**Background**

A firm hires out robots for sports events, trade fairs and film work. It needs a full-size bipedal humanoid robot that jogs on a running track among people, then stands, looks round, waves and holds things out to visitors. A new crew handles it every week. It is trucked, knocked, dropped to its knees and sent out again.

**Goals**

- Stand 1.6 to 1.95 m tall and at most 600 mm wide with its arms down, to look human and pass ordinary doors.
- Jog at 2.5 m/s. Each landing puts about 2.5 times the body weight on one leg.
- Reach at least 700 mm from shoulder to fingertip, and carry 1.5 kg on each palm at arm's length.
- Run for 1.5 hours on a charge at a mean draw of 700 W, and be full again within 8 hours.

**Constraints**

- Mass: at most 80 kg.
- Electrical system: 48 V, to suit the hirer's chargers.
- Hang unpowered from the hirer's hoist, on two hooks.
- One stop on the robot and one by remote. Either alone must cut power to every joint.
- The depot must be able to exchange a failed joint drive with hand tools.
- Indoors, and outdoors in dry weather, 0 to 35 °C, with sun and track dust.
- 100 robots a year. This is a premium product: reliability in hire comes before price, but tooling must suit the volume.
- The maker has a general machine shop with sheet metal, welding, plastics printing, painting and electronics assembly. Its suppliers cover castings, forgings, mouldings, extrusions, gears, motors, bearings, circuit boards, heat treatment and plating.

# The design

**What a landing asks of one leg**

I size the joints for a 63 kg robot. A landing then gives 2.5 × 63 × 9.81 = 1,545 N on one foot.

- Knee: with the thigh 24° forward, the knee stands 370 × sin 24° = 150 mm ahead of the force, which asks 232 N m.
- Hip roll: the hips stand 114 mm from the middle, which asks 176 N m.
- Ankle: the middle of the forefoot is 124 mm ahead of the joint, which asks 192 N m.
- Hip yaw: a sideways slip at the forefoot, with friction of 0.7, asks 134 N m.

At 2.5 m/s and 0.6 s a stride, the knee folds about 60° in 0.15 s. That is 400°/s on average and about 630°/s at the peak.

**Thirty-one axes, and fingers without motors**

Each leg has six axes, the waist three, each arm seven and the neck two. A waist that only turns would save two drives, but the hips would have to do all the leaning. The load lies on the palm, so powered fingers would add mass at the end of the arm for nothing in the brief. Each finger has two hinges on 3 mm pins, set by hand and held by a wave washer. The price is that the hand can't grip.

**Keeping the knee's motor out of the knee**

A drive on the knee axis is simplest, but it swings 370 mm from the hip. Placed 130 mm below the hip, its mass has an eighth of that inertia. A 46 mm crank, a link and an equal lever on the shin form a parallelogram, so torque passes one to one through 0 to 135°.

The link pays for this. It carries 300 / 0.046 = 6.5 kN in mid travel. At both ends its lever shrinks to 46 × sin 22.5° = 17.6 mm and the force grows to 17 kN. The link's eye, with two walls of 5.5 × 12 mm, then sees 129 MPa. Needle cups on a 12 mm pin would be overloaded, so I use PTFE-lined bushes on hardened pins. They see 17,000 / (12 × 12) = 118 MPa.

**Two drives share each ankle**

One drive for pitch and one for roll would each need full size, and would sit at the foot. Instead, two drives in the shin turn 62 mm cranks, with rods to the heel. Turning together they pitch the foot with 2 × 110 = 220 N m. Turning apart, with the rods 36 mm off the middle, they roll it with 2 × (110 / 0.062) × 0.036 = 128 N m. Landing on the sole's edge, 39 mm out, asks 60.

The longer rod, 8 mm thick and 293 mm between balls, buckles at about 4.6 kN. It sees 1,774 / cos 42° = 2.4 kN.

**Planetary drives for shocks, strain wave units for the arms**

Strain wave gears are compact, but their thin flexing ring suits landings badly. The legs, waist and shoulders get 19 planetary drives in two diameters, each with two motor lengths, so spares stay few.

| Drive | Where | Rated / peak, N m |
|---|---|---|
| 100 mm, long | hip roll, hip pitch, knee, waist pitch | 90 / 300 |
| 100 mm, short | hip yaw, waist yaw | 50 / 160 |
| 72 mm, long | ankles, waist roll | 40 / 110 |
| 72 mm, short | shoulders | 22 / 65 |

The largest motor has a 68 mm gap and a 24 mm stack. At 20 kPa of shear it gives 3.5 N m, which through 28:1 at 92 % is 90 N m. Swinging a leg of about 2.1 kg m² through ±25° asks roughly 100 N m at the hip, an estimate still to be tested. One sealed crossed roller bearing in each drive takes tilt and thrust, where a pair of ball bearings would add length.

Arm yaw, elbows, forearm roll, wrists and neck use twelve bought strain wave units. The larger give 12 N m rated and 36 peak, the smaller 4 and 9.

**A frame cut from solid**

At 100 robots a year, castings would need tooling and would be weaker. The links are milled from 7075-T6. Milling asks for open pockets, rounded inner corners and faces that a cutter reaches from a few sides. The thigh is therefore an inner cheek with a web, closed by a screwed outer cheek, with crank and link between them.

The 8 mm foot plate is solid under the ball of the foot. At the front of the ankle block, 1,545 × 58 / (62 × 8² / 6) gives 135 MPa.

Drive housings and flanges are turned. The two torso trays are laser-cut 5052. Pins that run in bushes are hardened, ground 100Cr6.

**A skin that can be replaced**

Moulds for this many covers would not pay back at 100 sets. I print them in ASA, which stands sunlight, mostly with 2.4 mm walls. They split at seams, and most are held by M3 screws into the frame, so most scuffed panels are a quick exchange. A flank panel comes off only after its arm.

**Power, two stops and cables that bend**

The pack holds 48 V × 30 Ah = 1,440 Wh. Two transistor switches in series feed six fused branches. The stop button and the radio stop each act on both switches, through a hardware timer on each, while the computer stays on. Computer, cameras, inertial unit and battery are bought.

Power and a twisted CAN pair run from drive to drive. At the planetary drives the leads stand out in free loops, held mostly by screwed or printed saddles. Inside the limbs they would need hollow shafts through every gear. The strain wave units bring slip rings for theirs. The loops can snag, which I accept for easy replacement. But they must catch nobody, and that is missed until zipped fabric sleeves cover them. The sleeves' cut and fastenings, with room for each joint's travel, have to be worked out; the drives' heat under these is to be tested.

**Building and exchanging**

Each drive is built and run in on the bench. Pelvis, waist and legs follow, then torso, battery and boards, then shoulders and head. The torso's covers close before the arms go on, because the arms' leads come out through the back shell. Six screws hold a planetary drive to its link and six hold the next link to its output. The hip yaw's output screws are reached through the pitch drive's sleeve, so that drive comes out first. The hip yaw drive itself goes in from the front, under the waist's pitch drive, and then down into its cradle.

**Check against the brief**

- Height: met, 1,771 mm upright.
- Width: met. The knee drives measure 486 mm, and the arms must hang about 6° out, with the thumbs folded, to clear them. That makes about 560 mm.
- Mass: not shown. The design value is 63 kg, but the pieces add up to about 72 of the 80 allowed, to be weighed. What the changes named below add has to be worked out.
- Landing: met at the middle of the forefoot for 63 kg. At 72 kg the ankle needs 219 of its 220 N m there, which leaves no margin, and the knee 265 of 300 with the thigh 24° forward. Past 27° the knee would fall short, so the controller must keep the thigh within that at each landing. On the very toe it is missed: 1,545 × 0.176 = 272 N m. It is also missed at the forefoot's edge, where pitch and roll together ask 192 / 2 + 60 × 62 / (2 × 36) = 148 N m of one drive that gives 110. The controller must keep the load further back and near the middle line. As a fall could hit people, each ankle drive must also give at least 148 × 80 / 63 = 188 N m, which serves up to the 80 kg limit; gears, screws, rods and added mass have to be worked out. The hip yaw, at 153 of 160 N m for 72 kg and 170 for 80, needs the long motor, and room for it.
- Speed: to be tested. The knee's 860°/s covers the estimate.
- Reach: met, 801 mm.
- Payload: met with the trunk upright. The palm lies 653 mm from the shoulder, so 1.5 kg asks 9.6 N m; with the arm's own weight it is about 17 of 22 rated. With both arms out and the trunk 30° forward, the waist needs an estimated 75 N m. The short 100 mm drive, rated 50, would miss that as a steady hold, so the waist pitch has the long one, rated 90, at about half a kilo more; the 75 has to be checked once the trunk is weighed.
- Running time: 1,440 / 700 = 2.1 h, met if the mean draw holds, which is to be tested.
- Charging: 30 Ah at 5 A takes 6 h plus the final taper, to be tested.
- 48 V: met.
- Hoist: to be tested. Two eyes carry 36 kg each at rest, but they stand 136 mm apart under a wider head, so the slings need a spreader bar. Catching a fall is to be tested.
- Stops: met by the circuit. There are no brakes, so a robot without power sinks unless it hangs. On either stop the computer therefore kneels it first, and a hardware timer on each of the two switches then cuts the power regardless; the delay has to be tested.
- Depot exchange: to be tested. The screws suit hand tools, but at the knee a pressed pin must be driven out first, and at the waist's roll axis a bearing drawn off its pin. Some leads need new ties.
- Dust, sun and heat: output bearings are sealed, but the torso's fans draw dust through open 4 mm vents over the bare power board. Filters, and the airflow they leave, have to be worked out. Drive temperature at 35 °C is to be tested.
- Knocks and drops to the knees: missed. The shins are bare metal, and the leads of both ankle drives stand out in front, where the ground can crush them. The shins need rubber-faced guards that protect the leads too.
- Reliability: not shown. At 0.6 s a stride, 1.5 h brings 9,000 landings on each leg. Fatigue at holes and notches has to be worked out, then proved in an endurance run.
- Volume: met, as no piece needs a mould or die of its own. Price: not costed.

Other trade-offs: only the fingers have mechanical stops, so software guards the joint limits. With the power cut nothing does, which is a miss: waist, hips, knees and ankles need fixed, rubber-faced stops, whose places and strength against a falling limb or trunk have to be worked out. The bonded soles must be peeled off to reach some foot screws.

Five changes are not in the model below yet: the stronger ankle and hip yaw drives, the fabric sleeves, the shin guards, the vents' filters and the fixed joint stops. All five hold up its release. So does the kneeling on a stop, until it and its delay have been tested.

design.py (build123d, millimetres) builds the pieces and their assembly, and ends with product, the parts list, where each made piece names the folder of its shop programs. Its other words: bodies: what moves as one, the first standing still; joins: how the copies of a body hold; joints: a tree, each at 0 in the pose drawn; stops: copies that meet at the end of a range; loops: pins that close a linkage; couples: gears, screws, belts and cables; order: each copy with the way it comes from, and how far; show: about six seconds of the product at work; yearly: how many are made in a year; spec: the ratings, loads, sizes and flows of such a product; drives: what moves each axis; tools: tool points with their payload; balances: it walks, flies, swims or balances; harnesses: wires and cables with their ends, holds and runs, cut to length; tolerances: datums, sizes and fits that matter, by piece. Part 1 of 4:

FILE: design.py
"""A full-size running humanoid with 31 driven axes. x forward, y to its left, z up; sided pieces are drawn for the left."""

import math
from collections import defaultdict
from dataclasses import dataclass, replace
from functools import cache

from build123d import *


# ---------------------------------------------------------------- skeleton
HIP_Y, HIP_DROP = 114, 122  # hip centre from the middle; pitch axis under the roll axis
THIGH, SHIN, ANKLE_HEIGHT = 370, 385, 62
KNEE_DRIVE_Z, KNEE_CRANK, KNEE_LEVER_ANGLE = -130, 46, 22.5
ANKLE_DRIVE_X, ANKLE_DRIVE_Z, ANKLE_CRANK, ROD_Y = -8, (-92, -170), 62, 36
WAIST_X, WAIST_Z = 32, 148  # waist centre from the hips
SHOULDER_X, SHOULDER_Y, SHOULDER_Z = 10, 188, 378  # from the waist centre
NECK_X, NECK_Z = 18, 520
UPPER_ARM, FOREARM_X, FOREARM_Z = 275, -22, -10  # the forearm starts behind and under the elbow's axis
WRIST_PITCH_Z, WRIST_YAW_Z = -200, -258
LEFT, RIGHT = 1, -1
SIDES = {LEFT: "left", RIGHT: "right"}

POSE = {
    "waist yaw": -5, "waist roll": 0, "waist pitch": 7, "neck yaw": 0, "neck pitch": -7,
    "left hip roll": -2, "left hip yaw": 0, "left hip pitch": -33, "left knee": 44,
    "right hip roll": 0, "right hip yaw": 0, "right hip pitch": 7, "right knee": 18,
    "left shoulder pitch": 17, "left shoulder roll": 9, "left arm yaw": -2, "left elbow": -114,
    "right shoulder pitch": 25, "right shoulder roll": 15, "right arm yaw": -21, "right elbow": -115,
    "left forearm roll": 0, "left wrist pitch": 0, "left wrist yaw": 0,
    "right forearm roll": 0, "right wrist pitch": 0, "right wrist yaw": 0,
}
FINGER_CURL = {LEFT: (60, 80), RIGHT: (0, 0)}
TOE_DOWN = {LEFT: 5, RIGHT: 0}
THUMB_CURL = {LEFT: (5, 5), RIGHT: (45, 25)}
RANGES = {
    "waist yaw": (-45, 45), "waist roll": (-15, 15), "waist pitch": (-15, 30), "neck yaw": (-60, 60), "neck pitch": (-20, 20),
    "hip roll": (-20, 45), "hip yaw": (-45, 45), "hip pitch": (-110, 40), "knee": (0, 135), "ankle pitch": (-42, 42), "ankle roll": (-20, 20),
    "shoulder pitch": (-170, 160), "shoulder roll": (-22, 140), "arm yaw": (-150, 150), "elbow": (-131, 15),
    "forearm roll": (-150, 150), "wrist pitch": (-45, 45), "wrist yaw": (-60, 60), "finger": (-1.5, 91.5),
}

# ---------------------------------------------------------------- covers
WALL, SEAM, BOSS_D, BOSS_FLOOR = 2.4, 0.6, 11, 3
PRINT_PLAY = 0.15  # left where a printed face meets another piece
TORSO_ROWS = [
    (92, (120, 40), (48, 88), (20, 96), (-58, 96), (-90, 66)),
    (112, (128, 48), (52, 94), (20, 102), (-62, 102), (-98, 70)),
    (258, (137, 58), (72, 108), (25, 116), (-72, 116), (-106, 82)),
    (330, (140, 62), (80, 116), (30, 123), (-72, 123), (-108, 84)),
    (386, (112, 70), (72, 114), (30, 123), (-60, 123), (-98, 82)),
    (414, (72, 58), (60, 104), (28, 118), (-42, 118), (-82, 74)),
    (437, (38, 52), (33, 84), (14, 95), (-22, 95), (-56, 58)),
]
FLANK_OUTLINE = [(-46, 209, 3), (15, 209, 6), (30, 288, 10), (72, 312, 10), (72, 445, 0), (-46, 445, 0)]
FLANK_Y, SHOULDER_RING_R, SHOULDER_RING_Y = 104, 55, 138
VENT_X, VENT_Z, VENT_PITCH, VENT_COUNT, VENT_D = -39, 118, 8, (7, 11), 4
CHEST_SCREWS = [(70, 195), (70, 224), (98, 315), (98, 335)]  # y, z
GUSSET = (40, 12)  # reach and height of the webs that tie the chest's bosses to its slanting wall
GROOVE, SPEAKER_Z, CHEST_HOLE = (1.6, 0.7), 168, (4, 145)  # width and depth of panel lines; the hole's diameter and height
BREAST_PANEL, YOKE_PANEL = [(49, 85, 0), (68, 265, 0), (127, 325, 0), (127, 500, 0)], (30, 106, 64)  # left half in y and z; rear x, front x, half width
BACK_SCREWS = [(68, 135), (68, 345)]
CHEST_CAMERA_Z, CHEST_CAMERA = 341, (24, 72, 16)
STOP_BUTTON_Z = 308
COLLAR_X, COLLAR_R, NECK_R, EYE_Y = 9, 57, 46, 68
# Smooth bodies: z, rear x, front x, half width, fullness (2 is an ellipse)
COLLAR_ROWS = ((408, -48, 66, 57, 2), (432, -48, 66, 57, 2), (448, -40, 65, 52, 2), (470, -31, 64, 47, 2), (490, -28, 64, 46, 2), (520, -28, 64, 46, 2), (534, -25, 61, 43, 2))
HEAD_ROWS = ((-56, -8, 82, 34, 2.2), (-40, -34, 92, 50, 2.2), (-20, -50, 98, 59, 2.2), (10, -62, 103, 67, 2.2), (50, -74, 106, 72, 2.2),
             (90, -78, 103, 72, 2.2), (120, -75, 86, 65, 2.2), (145, -64, 54, 48, 2.1), (158, -47, 22, 29, 2), (164, -25, -3, 9, 2))
VISOR_SEAM = [(-100, 179, 0), (18, 102, 60), (42, 44, 100), (54, -12, 50), (72, -40, 20), (120, -44, 0)]
JAW_LINE = [(-100, 24, 0), (-24, -20, 80), (22, -42, 80), (70, -52, 60), (120, -52, 0)]
EAR_X, EAR_Z, EAR_SIZE = -20, 64, (34, 74)
POD_Z, POD_X, POD_SIZE, STEREO_CAMERA = 72, (68, 120), (108, 36), (24, 98, 26)
SHOULDER_ROWS = ((-114, -37, 37, 37, 2.3), (-90, -43, 43, 39, 2.5), (-60, -53, 53, 41, 3.2), (-30, -57, 57, 41, 3.6), (0, -58, 58, 39, 4), (20, -56, 56, 36, 4), (36, -50, 50, 30, 4))
UPPER_ARM_ROWS = ((-256, -31, 31, 34, 2.8), (-215, -34, 34, 35, 2.6), (-160, -36, 36, 36, 2.4), (-116, -37, 37, 37, 2.3))
FOREARM_ROWS = ((-170, -23, 23, 24, 4), (-140, -26, 26, 25, 4), (-105, -28, 28, 25, 4), (-76, -27, 27, 25, 4))
SHOULDER_SCREWS, UPPER_ARM_SCREWS, FOREARM_SCREWS = [(-12, -58), (12, -58)], [(0, -158), (0, -195)], [(0, -148), (0, -161)]
# Thigh: height, then the corners of one half from front to back
THIGH_ROWS = [
    (-345, (56, 20), (34, 37), (-20, 37), (-30, 24)),
    (-245, (63, 22), (38, 41), (-38, 41), (-52, 26)),
    (-115, (64, 24), (40, 46), (-60, 46), (-76, 30)),
    (-70, (50, 28), (40, 46), (-68, 46), (-84, 30)),
    (-30, (70, 32), (58, 46), (-68, 46), (-84, 30)),
    (66, (70, 32), (58, 46), (-68, 46), (-84, 30)),
]
THIGH_SIDE = [(60, 61, 58), (-48, 61, 48), (-90, -50, 40), (-90, -222, 0), (-50, -246, 4), (-14, -274, 10), (-4, -332, 4), (32, -339, 6), (70, -296, 0), (70, -100, 0), (60, -70, 0),
              (49, -58, 6), (60, -27, 20)]
THIGH_INNER_SEAM = [(-90, 70), (-90, 8), (-40, 8), (-20, -150), (0, -162), (0, -350)]
THIGH_NOTCH_Y, THIGH_NOTCH_Z, THIGH_REAR_END = 37, -74, -280
THIGH_FRONT_SCREWS = {LEFT: [(28, -205), (12, -300)], RIGHT: [(24, -59), (12, -290)]}  # outer and inner face: x, z
THIGH_REAR_SCREWS = [(-48, -86), (-29, -232)]
THIGH_TAIL, THIGH_TAIL_RIB = (-15, -269), 3  # end and width of the ribs that run from the lower bosses into the rear cover's tails
# Foot, lengthwise: x, half width, height over the foot plate
INSTEP_ROWS = [(28, 20, 32), (50, 26, 29), (85, 37, 22), (125, 39, 15), (150, 37, 11), (168, 28, 8), (176, 16, 6)]
FOOT_OUTLINE = [(-80, 32, 28), (-8, 32, 20), (22, 20, 20), (44, 23, 30), (86, 39, 40), (148, 39, 60), (176, 26, 18)]
INSTEP_SCREWS, HEEL_SCREWS = [(90, -18), (90, 18), (126, 0)], [(-42, -21), (-42, 21)]

SHOULDER_GAP, SHOULDER_HOLE_D = 46, 86
SHOULDER_GAP_ENDS = {LEFT: (-24, 20), RIGHT: (-80, 44)}  # z and radius, outside and in the armpit
FLANK_SCREWS, FOREARM_DIMPLE = [(-15, 228), (-15, 300), (47, 315)], (20, -155)  # the dimple's diameter and place along the arm
COLLAR_SCREWS = [(-34, 426), (34, 426)]
EAR_SCREWS, VISOR_SCREWS = [(-20, 52), (-20, 64)], [(-44, 42), (44, 42)]
TAPPING_PILOT, CAMERA_SCREW_Y, CAMERA_POST = 2.3, 22.5, 50
STOP_PANEL_X, STOP_PANEL_T, EYE_HOLE_D, EYE_SHIM = -109, 6, 16, (6.4, 12, 1.6)
PACK_PANEL, PACK_PANEL_D = (64, STOP_BUTTON_Z), 16  # power button on the left, charging socket on the right

# ---------------------------------------------------------------- hands, about the wrist's yaw axis
PALM_ROWS = ((-158, -41, 41, 10, 4), (-135, -43, 43, 13, 3.5), (-100, -41, 41, 15, 3), (-80, -31, 33, 16, 2.6), (-62, -20, 20, 17, 2.2), (-50, -20, 20, 19, 2), (-38, -21, 21, 21, 2))
KNUCKLES = {"ring": (-10.5, -169), "little": (-31, -169), "middle": (10.5, -174), "index": (31, -174)}
THUMB, THUMB_LEAN = (24, -30, -100), 15
FINGER, TONGUE, FINGER_PLAY, FINGER_PIN, FINGER_LINK, FINGER_TIP = 15, 6, 0.2, 3, 40, 44
FINGER_WASHER, WASHER_FLOOR = (3.2, 7, 0.5), 2.6  # DIN 137
PALM_SCREWS = [(x, y) for x in (-9, 9) for y in (-9, 9)]


# ---------------------------------------------------------------- drives
@dataclass(frozen=True)
class Header:
    """A right-angle Molex header for power and CAN."""
    kind: str
    nets: tuple  # by pin
    window: tuple  # width and height that two plugs need
    latch: tuple  # width of the notch for a plug's latch, and how far it runs on behind the mouth
    peg_back: float  # from the mouth
    pegs: tuple


MINI_FIT = Header("Mini-Fit 2x4", ("+48V", "+48V", "+48V", "CANH", "GND", "GND", "GND", "CANL"), (43, 12.5), (9, 7), 6.6, (-6.3, 6.3))
MICRO_FIT = Header("Micro-Fit 2x4", ("+48V", "+48V", "", "CANH", "GND", "GND", "", "CANL"), (37, 9.5), (8, 5), 4.6, (-2.35, 2.35))
ARM_SPUR = replace(MICRO_FIT, nets=("+48V", "+48V", "+48V_ARM", "CANH", "GND", "GND", "", "CANL"))  # pin 3 is fused for the actuators' thin leads
ANKLE_SPUR = replace(MICRO_FIT, nets=("+48V_SPUR", "+48V_SPUR", "", "CANH", "GND", "GND", "+12V_SPUR", "CANL"))  # fused for the ankles and the inertial unit
NECK_FIT = replace(MICRO_FIT, kind="Micro-Fit 2x2", nets=("+48V", "CANH", "GND", "CANL"), pegs=(0,))


@dataclass(frozen=True)
class Drive:
    """A planetary joint drive. Its front face is z = 0 and its body lies below; the sockets look along +x."""
    size: str  # names the pieces that one diameter shares
    kind: str  # names those that go with the motor's length
    diameter: float
    plate: float  # thickness of the link that it is bolted to
    pilot: float
    mount_circle: float
    mount_screw: int
    out_pilot: float
    out_circle: float
    out_screw: int
    dowel: int
    bearing: tuple  # sealed crossed roller ring: bore, outside, width
    shoulders: tuple  # largest diameter that may touch its inner ring, smallest that may touch its outer one
    rotor_bearing: tuple
    gear_d: float
    annulus: float  # pitch diameter of the ring gear
    gear_length: float
    carrier_pins: tuple  # diameter, and the circle that they share with the carrier's screws
    sun_bore: float
    stator_d: float
    air_gap_d: float
    rotor_bore: float
    stack: float
    end_turns: float
    board_d: float
    board_circle: float
    mouth_x: float
    header: Header
    ratio: int
    rated: int
    peak: int
    speed: int

    @property
    def face_z(self):
        return self.plate + 1

    @property
    def out_thread(self):
        return self.plate + 1.5

    @property
    def case_screw(self):
        return self.mount_screw - 1

    @property
    def bearing_z(self):
        return -self.case_screw - 1

    @property
    def gear_z(self):
        return self.bearing_z - self.bearing[2]

    @property
    def hub_z(self):
        """The carrier's hub fills the rear half of the bearing's bore, the output flange the front half."""
        return self.gear_z + math.ceil(self.bearing[2] / 2)

    @property
    def housing_z(self):
        return self.gear_z - GEAR_SPIGOT - GEAR_FLANGE

    @property
    def stator_z(self):
        """The end turns lie round the boss of the front rotor bearing."""
        return self.gear_z - self.gear_length + self.end_turns - 1

    @property
    def key_at(self):
        return polar(self.stator_d / 2 - STATOR_KEY, KEY_ANGLE)

    @property
    def shield_z(self):
        return self.stator_z - self.stack - 2 * self.end_turns - 1

    @property
    def shield_d(self):
        return self.diameter - 4 * SKIRT

    @property
    def coil_circle(self):
        return (self.stator_d + self.air_gap_d) / 2

    @property
    def board_z(self):
        return self.shield_z - SHIELD_T - POST_H

    @property
    def mouths(self):
        return [(self.mouth_x, side * (self.header.window[0] / 4 - 0.6)) for side in SIDES]

    @property
    def rear_z(self):
        return self.board_z - BOARD_T - self.header.window[1] - COVER_T


PILOT_H, SHIELD_T, POST_H, BOARD_T, COVER_T, SKIRT = 2, 7, 4, 1.6, 1.9, 1.5
COVER_BEVEL, GAP_PAD_T = 4, 5
LEAD_IN, SLIP, RIM_PLAY = 0.5, 0.04, 0.12  # chamfer; play of pilots, and of covers and end shields
PRESS, CUP_PRESS, BUSH_PRESS, JOURNAL_PRESS = 0.02, 0.03, 0.04, 0.01  # interference of pins and rings, of needle cups, of wrapped bushes in H7, of ground journals
GEAR_WALL, GEAR_SPIGOT, GEAR_FLANGE, CARRIER_T, CARRIER_SCREW_Z = 6, 2, 3, 2.5, 1
CLAMP_GAP = 0.2  # left beside both rings of the output bearing, so that the screws clamp them; a ring is up to 0.12 under its width
PIN_ZONES = (0.02, 0.01)  # true position of the torque pins' reamed holes, and of the ISO 8734 pins themselves, whose seats the gear maker jig-grinds
SPRING_GAP, DOWEL_PROUD, STATOR_KEY, KEY_ANGLE = 0.8, 4, 2, 15
MAGNET, MAGNET_GAP, HOLDER_HEAD, HOLDER_STEM = (6, 2.5), 2, (9, 3.5), (5, 4)
POST_ANGLES, PHASE_ANGLES, THERMISTOR_ANGLES, RIM_SCREW_ANGLES = (50, 115, 245, 310), (150, 180, 210), (87, 93), (0, 120, 240)
PHASE_PIN, THERMISTOR_PIN, BOARD_SCREW = 1.8, 0.8, 2.5
# Ratings: 20 to 21 kPa of shear in the air gap without end and 57 to 67 at the peak, through gears of 92 %.
# A landing of 2.5 g with the rated pitch torque tilts the hip roll bearing with 255 N m; it bears 670.
LONG = Drive("Large", "Long", diameter=100, plate=10, pilot=75, mount_circle=88, mount_screw=5, out_pilot=24, out_circle=58, out_screw=6, dowel=5,
             bearing=(50, 80, 13), shoulders=(57, 72), rotor_bearing=(15, 24, 5), gear_d=81, annulus=72, gear_length=26, carrier_pins=(6, 38), sun_bore=10,
             stator_d=93, air_gap_d=68, rotor_bore=30, stack=24, end_turns=3, board_d=92, board_circle=84, mouth_x=42.5, header=MINI_FIT, ratio=28, rated=90, peak=300, speed=860)
SHORT = replace(LONG, kind="Short", stack=13, rated=50, peak=160)
SMALL = Drive("Small", "Small", diameter=72, plate=8, pilot=50, mount_circle=62, mount_screw=4, out_pilot=12, out_circle=36, out_screw=4, dowel=4,
              bearing=(30, 55, 10), shoulders=(37, 47), rotor_bearing=(10, 19, 5), gear_d=56, annulus=50, gear_length=24, carrier_pins=(4, 21), sun_bore=6,
              stator_d=65, air_gap_d=48, rotor_bore=18, stack=9, end_turns=2, board_d=66, board_circle=58, mouth_x=29.5, header=ARM_SPUR, ratio=36, rated=22, peak=65, speed=690)
# Ankles and waist roll. Two give a foot 80 N m rated and 220 at the peak; 2.5 g on the middle of the forefoot asks 192 at 63 kg.
MEDIUM = replace(SMALL, kind="Medium", stack=16, rated=40, peak=110)


@dataclass(frozen=True)
class Actuator:
    """A bought strain wave actuator with encoder, driver and slip ring. Its output face is z = 0 and its body lies below."""
    kind: str
    diameter: float
    length: float
    out_d: float
    out_circle: float
    out_count: int
    rear_circle: float
    grams: int
    rated: int
    peak: int
    speed: int


ARM = Actuator("Arm", diameter=56, length=50, out_d=42, out_circle=32, out_count=6, rear_circle=46, grams=460, rated=12, peak=36, speed=360)
WRIST = Actuator("Wrist", diameter=42, length=38, out_d=34, out_circle=27, out_count=4, rear_circle=33, grams=200, rated=4, peak=9, speed=300)
ACTUATOR_PILOT, ACTUATOR_PILOT_H, ACTUATOR_PIN = 18, 1.5, 3
SOCKETS = {"JST XH 4": (12.8, 6.2, 6), "JST PH 6": (14.2, 4.9, 5), "JST GH 4": (6.7, 4.6, 4), "JST PHD 2x9": (20.3, 5.4, 5), "JST VH 2": (8.3, 8.9, 8), "USB-C": (8.4, 2.6, 7)}
TIE_MOUNT, SADDLE, SADDLE_FLOOR, STRAP, NAPE_HOLE, CABLE_SLOT = (12, 3), (10, 12, 6), 2, (3.6, 1), (22, 425), 10

# ---------------------------------------------------------------- links
PELVIS_X, PELVIS_FLATS = (-146, -74), 110  # rear and front face; across the eight-sided sleeves
SLEEVE_FLUTES, FLUTE = [-136 + 8 * k for k in range(5)], (5, 34, 1)  # along x; width, height, depth
WAIST_DRIVE_Z, HIP_YAW_DRIVE_Z = 58, -44  # front faces
CRADLE_R, CRADLE_X, CRADLE_Z, HIP_BLOCK_X = 54, 22, -16, -34  # the wall round the hip yaw drum: outside, front end, top; face of the block behind it
BEAM_Y, BEAM_SCREWS = 38, [(y, z) for y in (-27, 27) for z in (-12, 36)]
THIGH_Y, SHIN_Y = (19, 29), 18  # inner and outer face of the thigh's cheeks; half width of the shin
LINK_T, LINK_PIN, KNEE_AXLE, LEVER_EYE, SET_SCREW_Y, CRANK_JOURNAL = 12, 12, 15, 12.5, 12, 40
KNEE_PIN, KNEE_PIN_SEAT, KNEE_PIN_LENGTH = LINK_PIN - 0.025, LINK_PIN - 0.05, 35  # 12 f7, as ISO 3547 bushes ask
ANKLE_FORK_Y, ANKLE_AXLE, ROLL_PIN, CROSS_X = (16, 30), 16, 10, 13
THRUST_T, END_PLAY, PITCH_WASHER_D, ROLL_WASHER_D, ROLL_PIN_LENGTH = 1, 0.1, 28, 20, 45
PIN_CAP_T, PIN_CAP_SCREWS = 1.5, [(-7.5, -7.5), (7.5, -7.5)]
ANKLE_BLOCK_Y, ANKLE_BLOCK_TAIL, ANKLE_BLOCK_NOSE, ANKLE_BLOCK_SCREWS = 11, -62, 66, [(-48, 0), (-20, 0), (20, 0)]
FOOT_PLATE_Z, SOLE_T = (-52, -44), 10
TOE_POCKET = (134, 164, -21, 21)
ROD_D, ROD_END_REACH, ROD_END_THREAD, BALL_WIDTH, HEEL_SHAFT = 8, 36, 14, 18, 12
WAIST_POST_X = (-70, 80)  # inner faces of the yoke
WAIST_PITCH_Y = -30  # front face of the pitch drive
FRAME_X, FRAME_Y, FRAME_Z, DECK_T, TRAY_T = (-46, 64), (74, 82), (104, 422), 8, 3
TOP_PLATE_X = (-20, 36)
SIDE_OUTLINE = [(-46, 96, 3), (42, 96, 6), (64, 160, 20), (64, 392, 20), (36, 430, 6), (-22, 430, 6), (-46, 395, 20)]
SIDE_WINDOWS = [(22, 44, 186, 290), (-32, 12, 240, 288)]
DECK_SCREWS = [(-36, 100), (-2, 100), (32, 100), (-10, 426), (27, 426)]
BATTERY_Y, BATTERY_FEET, BATTERY_BOSSES = FRAME_Y[0] - 1, [(x, y) for x in (-20, 16) for y in (-66, 66)], [(-64, 288), (64, 288)]  # 1 clear of each side plate
FRONT_TRAY_SCREWS, REAR_TRAY_SCREWS = [(78, 175), (78, 300)], [(78, 192), (78, 320)]
LEG_SCREWS, LEG_T = [(x, y) for x in (-32, 32) for y in (-33, -20)], 12
FAN_AT, FAN, FAN_HOLES = (-12, 155), (60, 10), 50
BATTERY, BATTERY_LEAD, PANEL_LEAD = (-42, 59, 104, 329), (20, 318), (66, 245)  # x and z; y and z
COMPUTER_Z, COMPUTER, COMPUTER_HOLES = 235, (100, 110, 40), (80, 90)
POWER_BOARD_Z, POWER_BOARD, POWER_BOARD_HOLES, SPACER_H = 205, (116, 140), (106, 130), 6
# The board's branches: header, place toward the right, lower or upper edge
BRANCHES = {"J2": (MINI_FIT, -36, -1), "J3": (MINI_FIT, 36, -1), "J4": (MICRO_FIT, -10, -1), "J5": (MICRO_FIT, -40, 1), "J6": (MICRO_FIT, 40, 1), "J7": (NECK_FIT, 23, 1)}
LEG_FUSE_PEG = (4, -42)  # of a leg's fuse holder: beside its header's middle, and up the board
COMPUTER_NETS = [*(f"CAN{line}_{ref[1:]}" for ref in BRANCHES for line in "HL"), "ENABLE_A", "ENABLE_B", "LIVE_A", "LIVE_B", "BRAKING", "GND"]
RADIO_NETS = ["+12V_STOP", "GND", "STOP_A", "RUN_A", "STOP_B", "RUN_B"]
RADIO_Z, RADIO, IMU_Z, IMU = 356, (44, 28, 16), 12, (30, 24, 14)
HEEL_PAD_X, FORE_PAD_X = (-80, -4), (72, 176)
YOKE_BASE_Z, POST_SCREWS = (-79, -67, -55), [(y, z) for y in (-14, 14) for z in (-73, -61)]
POST_DOWELS = [(-7, -67), (7, -67)]
THIGH_LOWER = [(-8, -130, 56), (-6, -238, 32), (-77, -312, -60), (0, -370, 18), (0, -130, 52)]  # circles that the cheeks' edge runs round
THIGH_WEB = [(-4, -62, 5), (-52, -62, 5), (-62, -130, 30), (-35, -248, 20), (-18, -278, 5), (2, -278, 5), (2, -260, 5), (-20, -244, 12), (-47, -150, 40),
             (-40, -78, 12), (-4, -78, 5)]
THIGH_SCREWS, THIGH_DOWELS = [(-14, -70), (-42, -70), (-51, -104), (-48, -168), (-35, -216), (-8, -269)], [(-28, -70), (-25, -253)]
THIGH_POCKETS = [[(-32, -92, 9), (-38, -150, 9), (-26, -192, 9), (32, -192, 9), (42, -130, 9), (40, -92, 9)], [(-20, -203, 8), (-10, -242, 8), (22, -255, 8), (18, -203, 8)]]
THIGH_FLATS, BEAM_DOWELS = (-62, 50), [(-27, 12), (27, 12)]
SHOULDER_DRIVE_Y, SHOULDER_HUB_Y, ROLL_DRIVE_X = 104, 147, 30
YOKE_X, YOKE_Z = (39, 46), (-62, -54)
ARM_BONE_X, FOREARM_BONE_X, ARM_PLATE, WRIST_PLATE = 8, 8, 6, 5
FOREARM_ROLL_Z = -72
HEAD_BAR_X, HEAD_BAR_Y, HEAD_BAR_Z = (-24, -16), 54, (36, 70)

# Standard parts: bore, outside, width; head diameter, head height, key. Cap screws are class 12.9, as the flanges carry their torque by friction
PITCH_NEEDLES, ROLL_NEEDLES, WAIST_BEARING, BALL_D = (16, 22, 14), (10, 14, 10), (12, 28, 8), 13
LINK_BUSH, CRANK_BUSH, KNEE_BUSH, KNEE_BUSH_FLANGE, EYE_THREAD = (12, 14, 12), (12, 14, 10), (18, 20, 12), (26, 0.9), 15
SCREW_HEADS = {
    "ISO4762": {2.5: (4.5, 2.5, 2), 3: (5.5, 3, 2.5), 4: (7, 4, 3), 5: (8.5, 5, 4), 6: (10, 6, 5), 8: (13, 8, 6)},
    "ISO7380": {3: (5.7, 1.65, 2), 4: (7.6, 2.2, 2.5), 8: (14, 4.4, 5)},
    "ISO10642": {6: (13.4, 0, 4)},
    "TAPPING": {2.9: (5.6, 2.4, 2)},
}
SCREW_LENGTHS = (6, 8, 10, 12, 16, 20, 25, 30, 35, 40)


# ---------------------------------------------------------------- sketches and features
X, Y, Z, ORIGIN = Vector(1, 0, 0), Vector(0, 1, 0), Vector(0, 0, 1), Location()
WAYS = {"x": X, "y": Y, "z": Z}
SKETCH_PLANES = {"x": Plane.YZ, "y": Plane.XZ, "z": Plane.XY}
CENTRE = [(0, 0)]
PITCH = {2: 0.4, 2.5: 0.45, 3: 0.5, 4: 0.7, 5: 0.8, 6: 1, 8: 1.25}
CLEARANCE = {2: 2.4, 2.5: 2.9, 3: 3.4, 4: 4.5, 5: 5.5, 6: 6.6, 8: 9}
COUNTERBORE = {3: 6.5, 4: 8, 5: 9.5, 6: 11, 8: 14}
FAR = 600


def frame(origin, z_dir, x_dir, side=LEFT):
    """A place by its origin and two axes; on the right side, these mirrored in y."""
    origin, z_dir, x_dir = (Vector(Vector(v).X, side * Vector(v).Y, Vector(v).Z) for v in (origin, z_dir, x_dir))
    return Plane(origin=origin, x_dir=x_dir, z_dir=z_dir).location


def way(place, direction=Z):
    return (place * Pos(direction)).position - place.position


def polar(radius, degrees):
    return radius * math.cos(math.radians(degrees)), radius * math.sin(math.radians(degrees))


def bolt_circle(diameter, count=6, start=30):
    return [polar(diameter / 2, start + 360 * k / count) for k in range(count)]


def both_sides(spots):
    return [(s * u, v) for u, v in spots for s in SIDES]


def symmetric(half):
    """The corners of a whole outline from those of its +v half."""
    return [*half, *[(u, -v, *r) for u, v, *r in reversed(half)]]


def outline(corners):
    """A polygon through (u, v) or (u, v, corner radius)."""
    points, stations = [Vector(*c[:2]) for c in corners], []
    for k, (corner, p) in enumerate(zip(corners, points)):
        radius = corner[2] if len(corner) > 2 else 0
        back, on = (points[k - 1] - p).normalized(), (points[(k + 1) % len(points)] - p).normalized()
        half = math.radians(back.get_angle(on)) / 2
        reach = radius / math.tan(half)
        stations.append([p + back * reach, p + (back + on).normalized() * (radius / math.sin(half) - radius), p + on * reach] if radius else [p])
    edges = []
    for here, after in zip(stations, stations[1:] + stations[:1]):
        if len(here) == 3:
            edges.append(Edge.make_three_point_arc(*here))
        if (after[0] - here[-1]).length > 1e-6:
            edges.append(Edge.make_line(here[-1], after[0]))
    return Face(Wire(edges))


def belt(circles):
    """The outline drawn anticlockwise round circles (u, v, radius); a negative radius is a hollow, none a corner."""
    tangents = []
    for (u0, v0, r0), (u1, v1, r1) in zip(circles, circles[1:] + circles[:1]):
        normal = math.degrees(math.atan2(v1 - v0, u1 - u0) - math.acos((r0 - r1) / math.hypot(u1 - u0, v1 - v0)))
        tangents.append((Vector(u0, v0) + polar(r0, normal), Vector(u1, v1) + polar(r1, normal), normal))
    edges = []
    for k, (u, v, r) in enumerate(circles):
        (_, arrive, first), (leave, end, last) = tangents[k - 1], tangents[k]
        sweep = (last - first) % 360 if r > 0 else -((first - last) % 360)
        if (arrive - leave).length > 1e-6:
            edges.append(Edge.make_three_point_arc(arrive, Vector(u, v) + polar(r, first + sweep / 2), leave))
        edges.append(Edge.make_line(leave, end))
    return Face(Wire(edges))


def box(u0, u1, v0, v1, radius=0):
    return outline([(u0, v0, radius), (u1, v0, radius), (u1, v1, radius), (u0, v1, radius)])


def oblong(u, v, width, height, radius=None):
    return box(u - width / 2, u + width / 2, v - height / 2, v + height / 2, min(width, height) / 2 if radius is None else radius)


def discs(diameter, spots=CENTRE):
    with BuildSketch(mode=Mode.PRIVATE) as sketch:
        with Locations(*spots):
            Circle(diameter / 2)
    return sketch.sketch


def pad(sketch, axis, start, end, at=ORIGIN, mode=Mode.ADD):
    """Extrudes a sketch along an axis. Its (u, v) are (y, z), (x, z) or (x, y)."""
    placed = at * Pos(WAYS[axis] * min(start, end)) * SKETCH_PLANES[axis].location * sketch
    return extrude(placed, amount=abs(end - start), dir=way(at, WAYS[axis]), mode=mode)


def cut(sketch, axis, start=-FAR, end=FAR, at=ORIGIN):
    pad(sketch, axis, start, end, at, Mode.SUBTRACT)


def trim(sketch, axis, start=-FAR, end=FAR):
    pad(sketch, axis, start, end, mode=Mode.INTERSECT)


def holes(diameter, spots, axis, start=-FAR, end=FAR, at=ORIGIN):
    cut(discs(diameter, spots), axis, start, end, at)


def tapped(size, spots, axis, mouth, end, at=ORIGIN):
    """Blind threads, with the core hole two pitches deeper."""
    holes(size, spots, axis, mouth, end, at)
    holes(size - PITCH[size], spots, axis, mouth, end + math.copysign(2 * PITCH[size], end - mouth), at)


def sunk(size, spots, axis, mouth, seat, end, at=ORIGIN):
    """Counterbored holes for cap screws."""
    holes(COUNTERBORE[size], spots, axis, mouth, seat, at)
    holes(CLEARANCE[size], spots, axis, seat, end, at)


def chamfered(corners):
    """The plain corners of a section of (diameter, z) or (diameter, z, chamfer)."""
    points, section = [Vector(c[0] / 2, c[1]) for c in corners], []
    for k, (corner, p) in enumerate(zip(corners, points)):
        neighbours = points[k - 1], points[(k + 1) % len(points)]
        section += [p + (q - p).normalized() * corner[2] for q in neighbours] if len(corner) > 2 else [p]
    return [(2 * p.X, p.Y) for p in section]


def turned(corners, at=ORIGIN, mode=Mode.ADD):
    revolve(at * Plane.XZ.location * outline([(d / 2, z) for d, z in chamfered(corners)]), Axis(at.position, way(at)), mode=mode)


def revolved(corners):
    with BuildPart() as part:
        turned(corners)
    return part.part


def ring(bore, diameter, z0, z1):
    return revolved([(bore, z0), (diameter, z0), (diameter, z1), (bore, z1)])


def mirrored(left):
    with BuildPart() as part:
        mirror(left, about=Plane.XZ)
    return part.part


def inset(corners, distance):
    """An anticlockwise polygon with each side moved inward; corner radii stay."""
    points, moved = [Vector(*c[:2]) for c in corners], []
    for k, p in enumerate(points):
        a, b = Z.cross(p - points[k - 1]).normalized(), Z.cross(points[(k + 1) % len(points)] - p).normalized()
        q = p + (a + b) * (distance / (1 + a.dot(b)))
        moved.append((q.X, q.Y, *corners[k][2:]))
    return moved


def faceted(rows, wall=0, crease=9, roof=FAR):
    """A body of facets with rounded creases, or the room inside its wall. From the height roof on, it slopes in to a closed top."""
    wires = []
    for k, (z, *half) in enumerate(rows):
        drop = wall if z >= roof or k == 0 else 0
        corners = inset(symmetric([(x, y, crease - wall) for x, y in half]), wall * (0.7 if z >= roof else 1))
        wires.append(Pos(0, 0, z - drop) * outline(corners).outer_wire())
    return Solid.make_loft(wires, ruled=True)


def evened(rows, count=16):
    """Rows at even steps, on curves through the given ones that never overshoot."""
    steps = [math.hypot(b[0] - a[0], max(abs(v - u) for u, v in zip(a[1:4], b[1:4]))) for a, b in zip(rows, rows[1:])]
    rates = [[(v - u) / h for u, v in zip(a, b)] for a, b, h in zip(rows, rows[1:], steps)]
    slopes = [rates[0], *([2 * p * q / (p + q) if p * q > 0 else 0 for p, q in zip(a, b)] for a, b in zip(rates, rates[1:])), rates[-1]]
    out = []
    for i in range(count):
        s, k = i * sum(steps) / (count - 1), 0
        while k < len(steps) - 1 and s > steps[k]:
            s, k = s - steps[k], k + 1
        t, h = s / steps[k], steps[k]
        out.append([(1 + 2 * t) * (1 - t) ** 2 * a + t * (1 - t) ** 2 * h * p + t * t * (3 - 2 * t) * b + t * t * (t - 1) * h * q
                    for a, b, p, q in zip(rows[k], rows[k + 1], slopes[k], slopes[k + 1])])
    return out


def oval(z, x0, x1, half, fullness):
    """A superellipse across z, in a left and a right half."""
    edges = []
    for side in SIDES:
        points = []
        for k in range(13):
            c, s = polar(1, 15 * k)
            reach = (abs(c) ** fullness + abs(s) ** fullness) ** (-1 / fullness)
            points.append(Vector((x0 + x1) / 2 + side * reach * c * (x1 - x0) / 2, side * reach * s * half, z))
        slope = Y * (side * half * math.pi / 12)
        edges.append(Edge.make_spline(points, [slope, -slope], parameters=list(range(13)), scale=False))
    return Wire(edges)


@cache
def smooth(rows, wall=0, closed=False):
    """A flowing body through rows, or the room inside its wall, which runs out of the open ends."""
    inner = []
    for k, row in enumerate(rows):
        a, b = rows[max(k - 1, 0)], rows[min(k + 1, len(rows) - 1)]
        slopes = [(b[i] - a[i]) / (b[0] - a[0]) for i in (1, 2, 3)]
        if closed and slopes[2] < 0:
            z, across = row[0] + wall * slopes[2] / math.hypot(1, slopes[2]), [wall / math.hypot(1, slopes[2])] * 3
        else:
            z, across = row[0] + wall / 4 * ((k == len(rows) - 1) - (k == 0)), [wall * math.hypot(1, s) for s in slopes]
        inner.append((z, row[1] + across[0], row[2] - across[1], row[3] - across[2], row[4]))
    return Solid.make_loft([oval(*row) for row in evened(inner)])


def within(body, sketch, axis, start, end):
    """An extrusion that ends in a cover's wall: bosses, ribs and arms."""
    with BuildPart(mode=Mode.PRIVATE) as part:
        pad(sketch, axis, start, end)
        add(body, mode=Mode.INTERSECT)
    return part.part


def screw_bosses(body, spots, axis, foot, side, play=0):
    """Hollow bosses from a cover's wall in to the frame at foot, for M3 screws."""
    add(within(body, discs(BOSS_D, spots), axis, foot + side * play, side * FAR))
    sunk(3, spots, axis, side * FAR, foot + side * BOSS_FLOOR, foot)


# ---------------------------------------------------------------- torso covers
@cache
def torso_body(wall=0):
    return faceted(TORSO_ROWS, wall, roof=TORSO_ROWS[4][0])


@cache
def torso_skin():
    with BuildPart() as part:
        add(torso_body())
        add(torso_body(WALL), mode=Mode.SUBTRACT)
        for side in SIDES:
            cut(outline(FLANK_OUTLINE), "y", side * FLANK_Y, side * FAR)
        holes(2 * COLLAR_R + 2, [(COLLAR_X, 0)], "z", TORSO_ROWS[4][0], FAR)
        holes(EYE_HOLE_D, [(COLLAR_X, side * EYE_Y) for side in SIDES], "z", TORSO_ROWS[4][0], FAR)
    return part.part


def torso_seam(shift):
    """All that lies ahead of the seam: behind the vents below, through the collar above."""
    low, high, step = FLANK_OUTLINE[0][0] + 1 + shift, COLLAR_X + shift, 300 - shift
    return outline([(low, 0), (FAR, 0), (FAR, FAR), (high, FAR), (high, step), (low, step)])


def panel_line(corners, axis, start, end):
    """A groove in the torso's skin, along an outline that is seen along an axis."""
    with BuildPart(mode=Mode.PRIVATE) as line:
        pad(outline(corners) - outline(inset(corners, GROOVE[0])), axis, start, end)
        cut(box(-FAR, FAR, -FAR, FAR), "x", -FAR, YOKE_PANEL[0])
        add(torso_body(GROOVE[1]), mode=Mode.SUBTRACT)
    add(line.part, mode=Mode.SUBTRACT)


def make_chest_shell():
    _, width, height = CHEST_CAMERA
    vents = [(VENT_X + VENT_PITCH * i, VENT_Z + VENT_PITCH * k) for i in range(VENT_COUNT[0]) for k in range(VENT_COUNT[1])]
    speaker = [(7 * i, SPEAKER_Z + 7 * k) for i in range(-3, 4) for k in range(6)]
    gussets = Sketch([oblong(side * (y + GUSSET[0] / 2), z, sum(GUSSET), GUSSET[1]) for y, z in CHEST_SCREWS for side in SIDES])
    with BuildPart() as part:
        add(torso_skin())
        trim(torso_seam(SEAM / 2), "y")
        panel_line(across(BREAST_PANEL), "x", FLANK_OUTLINE[3][0] - 4, 150)
        panel_line(symmetric([(YOKE_PANEL[1], YOKE_PANEL[2]), (0, YOKE_PANEL[2])]), "z", TORSO_ROWS[4][0] - 6, 450)
        holes(CHEST_HOLE[0], [(0, CHEST_HOLE[1])], "x", 100, 150)
        pad(oblong(0, CHEST_CAMERA_Z, width + 7, height + 7, 6), "x", 126, 143)  # camera hood
        cut(oblong(0, CHEST_CAMERA_Z, width + 1.4, height + 1.4, 3), "x", 100, FAR)
        add(within(torso_body(WALL / 2), gussets, "x", FLANK_OUTLINE[3][0] + 1, FAR))
        screw_bosses(torso_body(WALL / 2), both_sides(CHEST_SCREWS), "x", FRAME_X[1] + TRAY_T, 1)
        for side in SIDES:
            cut(oblong(0, 0, 22, 5), "z", -10, 10, frame((105, 84, 360), (2, 2, 1), (-1, -1, 4), side))  # microphone slot
        cut(Sketch([oblong(y, z, 2, 2, 0) for y, z in speaker]), "x", 100, 150)
        cut(Sketch([oblong(x, z, VENT_D, VENT_D, 0) for x, z in vents]), "y", -130, 130)
    return part.part


def make_back_shell():
    button = [(0, STOP_BUTTON_Z)]
    with BuildPart() as part:
        add(torso_skin())
        cut(torso_seam(-SEAM / 2), "y")
        screw_bosses(torso_body(WALL / 2), both_sides(BACK_SCREWS), "x", FRAME_X[0] - TRAY_T, -1)
        pad(discs(44, button) + discs(26, both_sides([PACK_PANEL])), "x", STOP_PANEL_X, STOP_PANEL_X + STOP_PANEL_T)
        holes(PACK_PANEL_D + 0.5, both_sides([PACK_PANEL]), "x", -FAR, -80)
        holes(22.5, button, "x", -FAR, -80)  # IEC 60947-5-1 panel hole
        holes(CABLE_SLOT + 5, both_sides([NAPE_HOLE]), "x", -FAR, -50)  # the arms' cables come out here
        for k in range(6):
            cut(oblong(0, 170 + 12 * k, 80, 4), "x", -FAR, -80)  # air outlets
        for place in saddle_places("Back shell"):
            tie_bridge(place, 1)
    return part.part


@cache
def make_flank_panel_left():
    shoulder = frame((SHOULDER_X, 0, SHOULDER_Z), Y, X)
    rim, face, root = 2 * SHOULDER_RING_R, SHOULDER_RING_Y, FLANK_Y + SEAM
    with BuildPart() as part:
        add(torso_body())
        add(torso_body(WALL), mode=Mode.SUBTRACT)
        trim(outline(inset(FLANK_OUTLINE, SEAM)), "y", root, FAR)
        turned([(0, root), (rim, root), (rim, face, 6), (0, face)], shoulder)
        turned([(0, root), (rim - 2 * WALL, root), (rim - 2 * WALL, face - WALL, 5), (SHOULDER_HOLE_D, face - WALL), (SHOULDER_HOLE_D, face), (0, face)], shoulder, Mode.SUBTRACT)
        screw_bosses(torso_body(WALL / 2), FLANK_SCREWS, "y", FRAME_Y[1], 1, PRINT_PLAY)
    return part.part


def make_flank_panel_right():
    return mirrored(make_flank_panel_left())


def collar_half(side):
    foot = TOP_PLATE_X[side > 0]
    with BuildPart() as part:
        add(smooth(COLLAR_ROWS))
        add(smooth(COLLAR_ROWS, WALL), mode=Mode.SUBTRACT)
        trim(box(-FAR, FAR, -FAR, FAR), "x", COLLAR_X + 3 + side * SEAM / 2, side * FAR)
        cut(box(TOP_PLATE_X[0] - 1, TOP_PLATE_X[1] + 1, 0, FRAME_Z[1] + DECK_T + 1), "y")  # straddles the top plate
        screw_bosses(smooth(COLLAR_ROWS, WALL / 2), COLLAR_SCREWS, "x", foot, side)
    return part.part


def make_collar_front():
    return collar_half(1)


def make_collar_rear():
    return collar_half(-1)


# ---------------------------------------------------------------- head, about the neck's pitch axis
@cache
def head_body(wall=0):
    return smooth(HEAD_ROWS, wall, closed=True)


@cache
def head_skin():
    neck = 2 * NECK_R + 4
    nod = [Pos(0, 0, z) * oblong(0, 0, neck + 6 + 2 * (6 - z) * math.tan(math.radians(RANGES["neck pitch"][1])), neck).outer_wire() for z in (-60, 6)]
    with BuildPart() as part:
        add(head_body())
        add(head_body(WALL), mode=Mode.SUBTRACT)
        cut(outline([*JAW_LINE, (120, -100), (-100, -100)]), "y")
        add(Solid.make_loft(nod, ruled=True), mode=Mode.SUBTRACT)
    return part.part


def visor_side(shift):
    return outline(inset([*VISOR_SEAM, (120, 200), (-100, 200)], shift))


@cache
def make_head_shell_left():
    with BuildPart() as part:
        add(head_skin())
        cut(visor_side(-SEAM / 2), "y")
        trim(box(-FAR, FAR, -FAR, FAR), "y", SEAM / 2, FAR)
        add(within(head_body(WALL / 2), oblong(EAR_X, EAR_Z, EAR_SIZE[0] + 4, EAR_SIZE[1] + 4), "y", HEAD_BAR_Y, FAR))
        cut(oblong(EAR_X, EAR_Z, EAR_SIZE[0] + SEAM, EAR_SIZE[1] + SEAM), "y", HEAD_BAR_Y + 3, FAR)
        holes(CLEARANCE[3], EAR_SCREWS, "y")
    return part.part


def make_head_shell_right():
    return mirrored(make_head_shell_left())


@cache
def make_ear_cap_left():
    floor = HEAD_BAR_Y + 3
    with BuildPart() as part:
        add(within(head_body(-1.5), oblong(EAR_X, EAR_Z, *EAR_SIZE), "y", floor, FAR))
        sunk(3, EAR_SCREWS, "y", FAR, floor + 4, floor)
    return part.part


def make_ear_cap_right():
    return mirrored(make_ear_cap_left())


def make_visor():
    with BuildPart() as part:
        add(head_skin())
        trim(visor_side(SEAM / 2), "y")
        add(within(head_body(WALL / 2), discs(BOSS_D, VISOR_SCREWS), "x", HEAD_BAR_X[1], FAR))
        holes(TAPPING_PILOT, VISOR_SCREWS, "x", HEAD_BAR_X[1], HEAD_BAR_X[1] + 11)
        cut(oblong(0, POD_Z, POD_SIZE[0] + 0.2, POD_SIZE[1] + 0.2), "x", POD_X[0] - 4, FAR)
    return part.part


def make_camera_pod():
    depth, width, height = STEREO_CAMERA
    floor = POD_X[1] - depth
    with BuildPart() as part:
        pad(oblong(0, POD_Z, *POD_SIZE), "x", *POD_X)
        fillet(part.faces().sort_by(Axis.X)[-1].edges(), 3)
        cut(oblong(0, POD_Z, width + SEAM, height + SEAM), "x", floor, FAR)
        cut(oblong(0, POD_Z, width + 4, height + 4), "x", 0, floor - 3)
        cut(oblong(0, POD_Z, 20, 12, 3), "x")  # for the USB plug
        holes(CLEARANCE[3], both_sides([(CAMERA_SCREW_Y, POD_Z)]), "x")
    return part.part


# ---------------------------------------------------------------- arm covers, in front and rear halves
def half_sleeve(rows, side, screws, foot):
    with BuildPart(mode=Mode.PRIVATE) as part:
        add(smooth(rows))
        add(smooth(rows, WALL), mode=Mode.SUBTRACT)
        trim(box(-FAR, FAR, -FAR, FAR), "x", side * SEAM / 2, side * FAR)
        screw_bosses(smooth(rows, WALL / 2), screws, "x", side * foot, side)
    return part.part


@cache
def make_shoulder_cover_a():
    """A lobe over one end of the roll drive, in front on the left and behind on the right. The drum shows between the lobes."""
    lobe = belt([(0, 0, 33), (-48, -60, 0), (-48, -130, 0), (48, -130, 0), (48, -60, 0)])
    with BuildPart() as part:
        add(half_sleeve(SHOULDER_ROWS, 1, SHOULDER_SCREWS, YOKE_X[1]))
        trim(lobe, "x")
        for side, (end, radius) in SHOULDER_GAP_ENDS.items():
            cut(box(-SHOULDER_GAP, SHOULDER_GAP, end, FAR, radius), "y", 0, side * FAR)
    return part.part


def make_shoulder_cover_b():
    return mirrored(make_shoulder_cover_a())


def upper_arm_cover(side):
    with BuildPart() as part:
        add(half_sleeve(UPPER_ARM_ROWS, side, UPPER_ARM_SCREWS, ARM_BONE_X))
        cut(belt([(0, -UPPER_ARM, 33), (70, -UPPER_ARM, 20), (70, 61 - UPPER_ARM, 25)]), "y")  # room for the bent forearm
    return part.part


def make_upper_arm_cover_front():
    return upper_arm_cover(1)


def make_upper_arm_cover_rear():
    return upper_arm_cover(-1)


def make_forearm_cover():
    floor = FOREARM_ROWS[0][3] - 0.5
    with BuildPart() as part:
        add(half_sleeve(FOREARM_ROWS, 1, FOREARM_SCREWS, FOREARM_BONE_X))
        for side in SIDES:
            holes(FOREARM_DIMPLE[0], [(0, FOREARM_DIMPLE[1])], "y", side * floor, side * FAR)
    return part.part


# ---------------------------------------------------------------- leg covers
@cache
def thigh_body(wall=0):
    return faceted(THIGH_ROWS, wall, crease=7)


@cache
def thigh_skin():
    with BuildPart() as part:
        add(thigh_body())
        add(thigh_body(WALL), mode=Mode.SUBTRACT)
        add(within(thigh_body(WALL / 2), discs(LONG.diameter + 28), "y", THIGH_NOTCH_Y + 1, FAR))  # stiffens the ring round the hip's drum
        trim(outline(THIGH_SIDE), "y")
        cut(box(-THIGH_NOTCH_Y, THIGH_NOTCH_Y, THIGH_NOTCH_Z, 100, 8), "x", 0, FAR)  # the hip bracket swings in here
        holes(LONG.diameter + 7, [(0, 0), (0, KNEE_DRIVE_Z)], "y", 0, FAR)
    return part.part


def thigh_front_room(shift):
    """All that lies ahead of the seam: straight through the drums outside, stepped inside."""
    with BuildPart(mode=Mode.PRIVATE) as part:
        pad(box(shift, FAR, -FAR, FAR), "y", 0, FAR)
        pad(outline(inset([*THIGH_INNER_SEAM, (FAR, -350), (FAR, 70)], shift)), "y", -FAR, 0)
        pad(box(-FAR, FAR, -FAR, THIGH_REAR_END - shift), "y", -FAR, FAR)
    return part.part


@cache
def make_thigh_cover_front_left():
    with BuildPart() as part:
        add(thigh_skin())
        add(thigh_front_room(SEAM / 2), mode=Mode.INTERSECT)
        for side in SIDES:
            screw_bosses(thigh_body(WALL / 2), THIGH_FRONT_SCREWS[side], "y", side * THIGH_Y[1], side, PRINT_PLAY)
    return part.part


@cache
def make_thigh_cover_rear_left():
    rib = belt([(*end, THIGH_TAIL_RIB / 2) for end in (THIGH_REAR_SCREWS[-1], THIGH_TAIL)])
    with BuildPart() as part:
        add(thigh_skin())
        add(thigh_front_room(-SEAM / 2), mode=Mode.SUBTRACT)
        cut(box(-FAR, -80, -34, FAR), "y")  # blunts the upper edge
        cut(outline([(-FAR, -225), (-46, -225, 6), (-30, -265), (-FAR, -265)]), "y", -FAR, -16)  # room for the ankle's crank in a squat
        cut(box(-8 - CABLE_SLOT, CABLE_SLOT, -204, -170, 5), "y", 0, FAR)  # the ankles' cable goes in here
        tie_bridge(*saddle_places("Thigh cover rear"), 1)
        for side in SIDES:
            add(within(thigh_body(WALL / 2), rib, "y", side * (THIGH_Y[1] + PRINT_PLAY), side * FAR))  # props the tail on the cheek
            screw_bosses(thigh_body(WALL / 2), THIGH_REAR_SCREWS, "y", side * THIGH_Y[1], side, PRINT_PLAY)
    return part.part


def make_thigh_cover_front_right():
    return mirrored(make_thigh_cover_front_left())


def make_thigh_cover_rear_right():
    return mirrored(make_thigh_cover_rear_left())


def make_instep():
    floor = FOOT_PLATE_Z[1]
    sections = [Plane.YZ.offset(x) * outline([(-half, floor), (half, floor), (half - rise / 4, floor + rise, rise * 0.4), (rise / 4 - half, floor + rise, rise * 0.4)]) for x, half, rise in INSTEP_ROWS]
    with BuildPart() as part:
        loft(sections)
        cut(outline([(0, floor), (ANKLE_BLOCK_NOSE + 1, floor), (ANKLE_BLOCK_NOSE + 1, floor + 12), (0, floor + 26)]), "y", -ANKLE_BLOCK_Y - SEAM, ANKLE_BLOCK_Y + SEAM)
        holes(TAPPING_PILOT, INSTEP_SCREWS, "z", floor, floor + 11)
    return part.part


def make_heel_cap():
    floor, (rear, half, radius) = FOOT_PLATE_Z[1], FOOT_OUTLINE[0]
    with BuildPart() as part:
        pad(outline(symmetric([(-14, half, 10), (rear, half, radius)])), "z", floor, floor + 20)
        fillet(part.faces().sort_by(Axis.Z)[-1].edges(), 8)
        cut(box(ANKLE_BLOCK_TAIL - 7, 0, -ANKLE_BLOCK_Y - SEAM, ANKLE_BLOCK_Y + SEAM), "z")
        holes(TAPPING_PILOT, HEEL_SCREWS, "z", floor, floor + 11)
    return part.part


# ---------------------------------------------------------------- hands; a finger hinges about x, points along -z and curls toward -y
def finger_fork(at, length):
    """A round-ended stub with the slot and pin hole for the next link. The slot's floor stops that link both ways."""
    r = FINGER / 2
    pad(outline([(-r, length), (-r, -r, r), (r, -r, r), (r, length)]), "x", -r, r, at)
    cut(box(-FINGER, FINGER, -FINGER, r + FINGER_PLAY), "x", -TONGUE / 2 - FINGER_PLAY, TONGUE / 2 + FINGER_PLAY, at)
    holes(FINGER_PIN + FINGER_PLAY, CENTRE, "x", -r, r, at)


def finger_tongue():
    r = FINGER / 2
    pad(outline([(-r, -r - 3), (r, -r - 3), (r, r), (-r, r, r)]), "x", -TONGUE / 2, TONGUE / 2)
    holes(FINGER_PIN + FINGER_PLAY, CENTRE, "x")
    holes(FINGER_WASHER[1] + 2 * FINGER_PLAY, CENTRE, "x", WASHER_FLOOR, TONGUE / 2)  # a wave washer here keeps the finger set


def make_finger_link():
    with BuildPart() as part:
        pad(oblong(0, 0, FINGER, FINGER, 4), "z", FINGER / 2 + 2 - FINGER_LINK, -FINGER / 2 - 0.5)
        finger_tongue()
        finger_fork(Pos(0, 0, -FINGER_LINK), FINGER / 2 + 4)
    return part.part


def make_finger_tip():
    with BuildPart() as part:
        loft([Pos(0, 0, -FINGER / 2 - 0.5) * oblong(0, 0, FINGER, FINGER, 4), Pos(0, 0, -FINGER_TIP) * oblong(0, 0, FINGER - 1, FINGER - 2, 5.5)])
        fillet(part.faces().sort_by(Axis.Z)[0].edges(), 5)
        finger_tongue()
    return part.part

@cache
def make_palm_left():
    root = PALM_ROWS[-1][0]
    with BuildPart() as part:
        add(smooth(PALM_ROWS))
        for knuckle in knuckles(LEFT).values():
            finger_fork(knuckle, 24)
        holes(TAPPING_PILOT, PALM_SCREWS, "z", root, root - 11)
    return part.part


def make_palm_right():
    return mirrored(make_palm_left())


def knuckles(side):
    """The first hinge of each finger, in the hand."""
    places = {name: frame((x, 0, z), Z, X * side, side) for name, (x, z) in KNUCKLES.items()}
    return places | {"thumb": frame(THUMB, (0, *polar(1, THUMB_LEAN)), Vector(0, *polar(side, THUMB_LEAN + 90)), side)}


# ---------------------------------------------------------------- drive pieces that the maker makes
def rim_screw_places(d):
    return [Rot(0, 0, a) * frame((d.diameter / 2, 0, d.shield_z - SHIELD_T / 2), X, Z) for a in RIM_SCREW_ANGLES]


def around(diameter, angles):
    return [polar(diameter / 2, a) for a in angles]


def bearing_housing_section(d):
    opening, pilot, end = d.shoulders[1], d.pilot - SLIP, d.gear_z - GEAR_SPIGOT + CLAMP_GAP
    return [(opening, PILOT_H, 0.3), (pilot, PILOT_H, LEAD_IN), (pilot, 0), (d.diameter, 0, LEAD_IN), (d.diameter, end, LEAD_IN), (d.bearing[1], end, LEAD_IN),
            (d.bearing[1], d.bearing_z), (opening, d.bearing_z)]


def bearing_housing(d):
    with BuildPart() as part:
        turned(bearing_housing_section(d))
        sunk(d.case_screw, bolt_circle(d.mount_circle, start=0), "z", 0, -d.case_screw - 0.2, d.housing_z)
        holes(d.mount_screw, bolt_circle(d.mount_circle), "z")
        holes(d.dowel - PRESS, bolt_circle(d.mount_circle, 3, KEY_ANGLE), "z")
    return part.part


def housing_section(d):
    lip, end, stator_seat = d.diameter - 2 * SKIRT - RIM_PLAY, d.shield_z - SHIELD_T, d.stator_z - d.end_turns
    return [(d.gear_d, d.housing_z, LEAD_IN), (d.diameter, d.housing_z, LEAD_IN), (d.diameter, d.shield_z, LEAD_IN), (lip, d.shield_z), (lip, end, 0.3), (d.shield_d, end, 0.3),
            (d.shield_d, d.shield_z), (d.stator_d, d.shield_z), (d.stator_d, stator_seat), (d.stator_d - 1, stator_seat), (d.stator_d - 1, d.stator_z + 1), (d.gear_d, d.stator_z + 1)]


def housing(d):
    with BuildPart() as part:
        turned(housing_section(d))
        tapped(d.case_screw, bolt_circle(d.mount_circle, start=0), "z", d.housing_z, d.housing_z - d.case_screw - 9)
        holes(STATOR_KEY + 0.05, [d.key_at], "z", d.housing_z, d.stator_z)
        for place in rim_screw_places(d):
            holes(CLEARANCE[3], CENTRE, "z", 0, -5, place)
    return part.part


def flange_section(d):
    pilot, head, top, end = d.out_pilot - SLIP, d.shoulders[1] - 1, d.face_z + PILOT_H, d.hub_z + CLAMP_GAP
    return [(0, top), (pilot, top, LEAD_IN), (pilot, d.face_z), (head, d.face_z, LEAD_IN), (head, d.bearing_z + 0.5, LEAD_IN), (d.shoulders[0], d.bearing_z + 0.5),
            (d.shoulders[0], d.bearing_z), (d.bearing[0], d.bearing_z), (d.bearing[0], end, LEAD_IN), (0, end)]


def output_flange(d):
    """Six screws draw it to the carrier, with the bearing's inner ring between them; six pressed pins take the torque without play."""
    pin, circle = d.carrier_pins
    with BuildPart() as part:
        turned(flange_section(d))
        tapped(d.out_screw, bolt_circle(d.out_circle), "z", d.face_z, d.face_z - d.out_thread)
        holes(d.dowel - PRESS, [(-d.out_circle / 2, 0)], "z", d.face_z, d.face_z - 8)
        sunk(d.out_screw, bolt_circle(circle, start=0), "z", d.face_z, CARRIER_SCREW_Z, d.hub_z)
        holes(pin - PRESS, bolt_circle(circle), "z", d.hub_z, d.hub_z + pin + 3)
    return part.part


def shield_section(d):
    seat, rim = d.rotor_bearing[1] + SLIP, d.shield_d - RIM_PLAY
    floor = d.shield_z - d.rotor_bearing[2] - SPRING_GAP
    return [(seat, d.shield_z, LEAD_IN), (rim, d.shield_z), (rim, d.board_z), (seat - 4, d.board_z), (seat - 4, floor), (seat, floor)]


def end_shield(d):
    posts, back = around(d.board_circle, POST_ANGLES), d.shield_z - SHIELD_T
    with BuildPart() as part:
        turned(shield_section(d))
        cut(discs(d.diameter) - discs(5.5, posts), "z", back, d.board_z)
        tapped(BOARD_SCREW, posts, "z", d.board_z, d.board_z + 6)
        holes(5, around(d.coil_circle, PHASE_ANGLES), "z")
        holes(6.5, around(d.coil_circle, [sum(THERMISTOR_ANGLES) / 2]), "z")
        holes(d.air_gap_d // 4 - 1, around(d.diameter * 0.53, (-120, -60, 0, 60, 120)), "z")
        for place in rim_screw_places(d):
            tapped(3, CENTRE, "z", 0, -9, place)
    return part.part


def shaft_section(d, grinding_stock=0):
    journal, nose, body, front = d.rotor_bearing[0] + JOURNAL_PRESS + grinding_stock, d.sun_bore - SLIP, d.rotor_bore - SLIP, d.gear_z - d.gear_length
    collar, tip, end = d.rotor_bearing[0] + 2.5, d.gear_z - 7, d.shield_z - d.rotor_bearing[2]
    bore, floor = HOLDER_STEM[0], end + HOLDER_STEM[1] + 0.5
    return [(0, tip), (nose, tip, LEAD_IN), (nose, front + d.rotor_bearing[2]), (journal, front + d.rotor_bearing[2], LEAD_IN), (journal, front), (collar, front),
            (collar, d.stator_z - d.end_turns), (body, d.stator_z - d.end_turns, LEAD_IN), (body, d.shield_z + 1 + d.end_turns, LEAD_IN), (collar, d.shield_z + 1 + d.end_turns),
            (collar, d.shield_z), (journal, d.shield_z), (journal, end, LEAD_IN), (bore, end), (bore, floor), (0, floor)]


def rotor_shaft(d):
    with BuildPart() as part:
        turned(shaft_section(d))
        cut(box(d.sun_bore / 2 - 1, 20, -20, 20), "z", d.gear_z - d.gear_length + GEAR_WALL, 0)  # the flat that drives the sun
    return part.part


MAGNET_FLOOR = LONG.rotor_bearing[2] - SHIELD_T - POST_H + MAGNET_GAP + MAGNET[1]
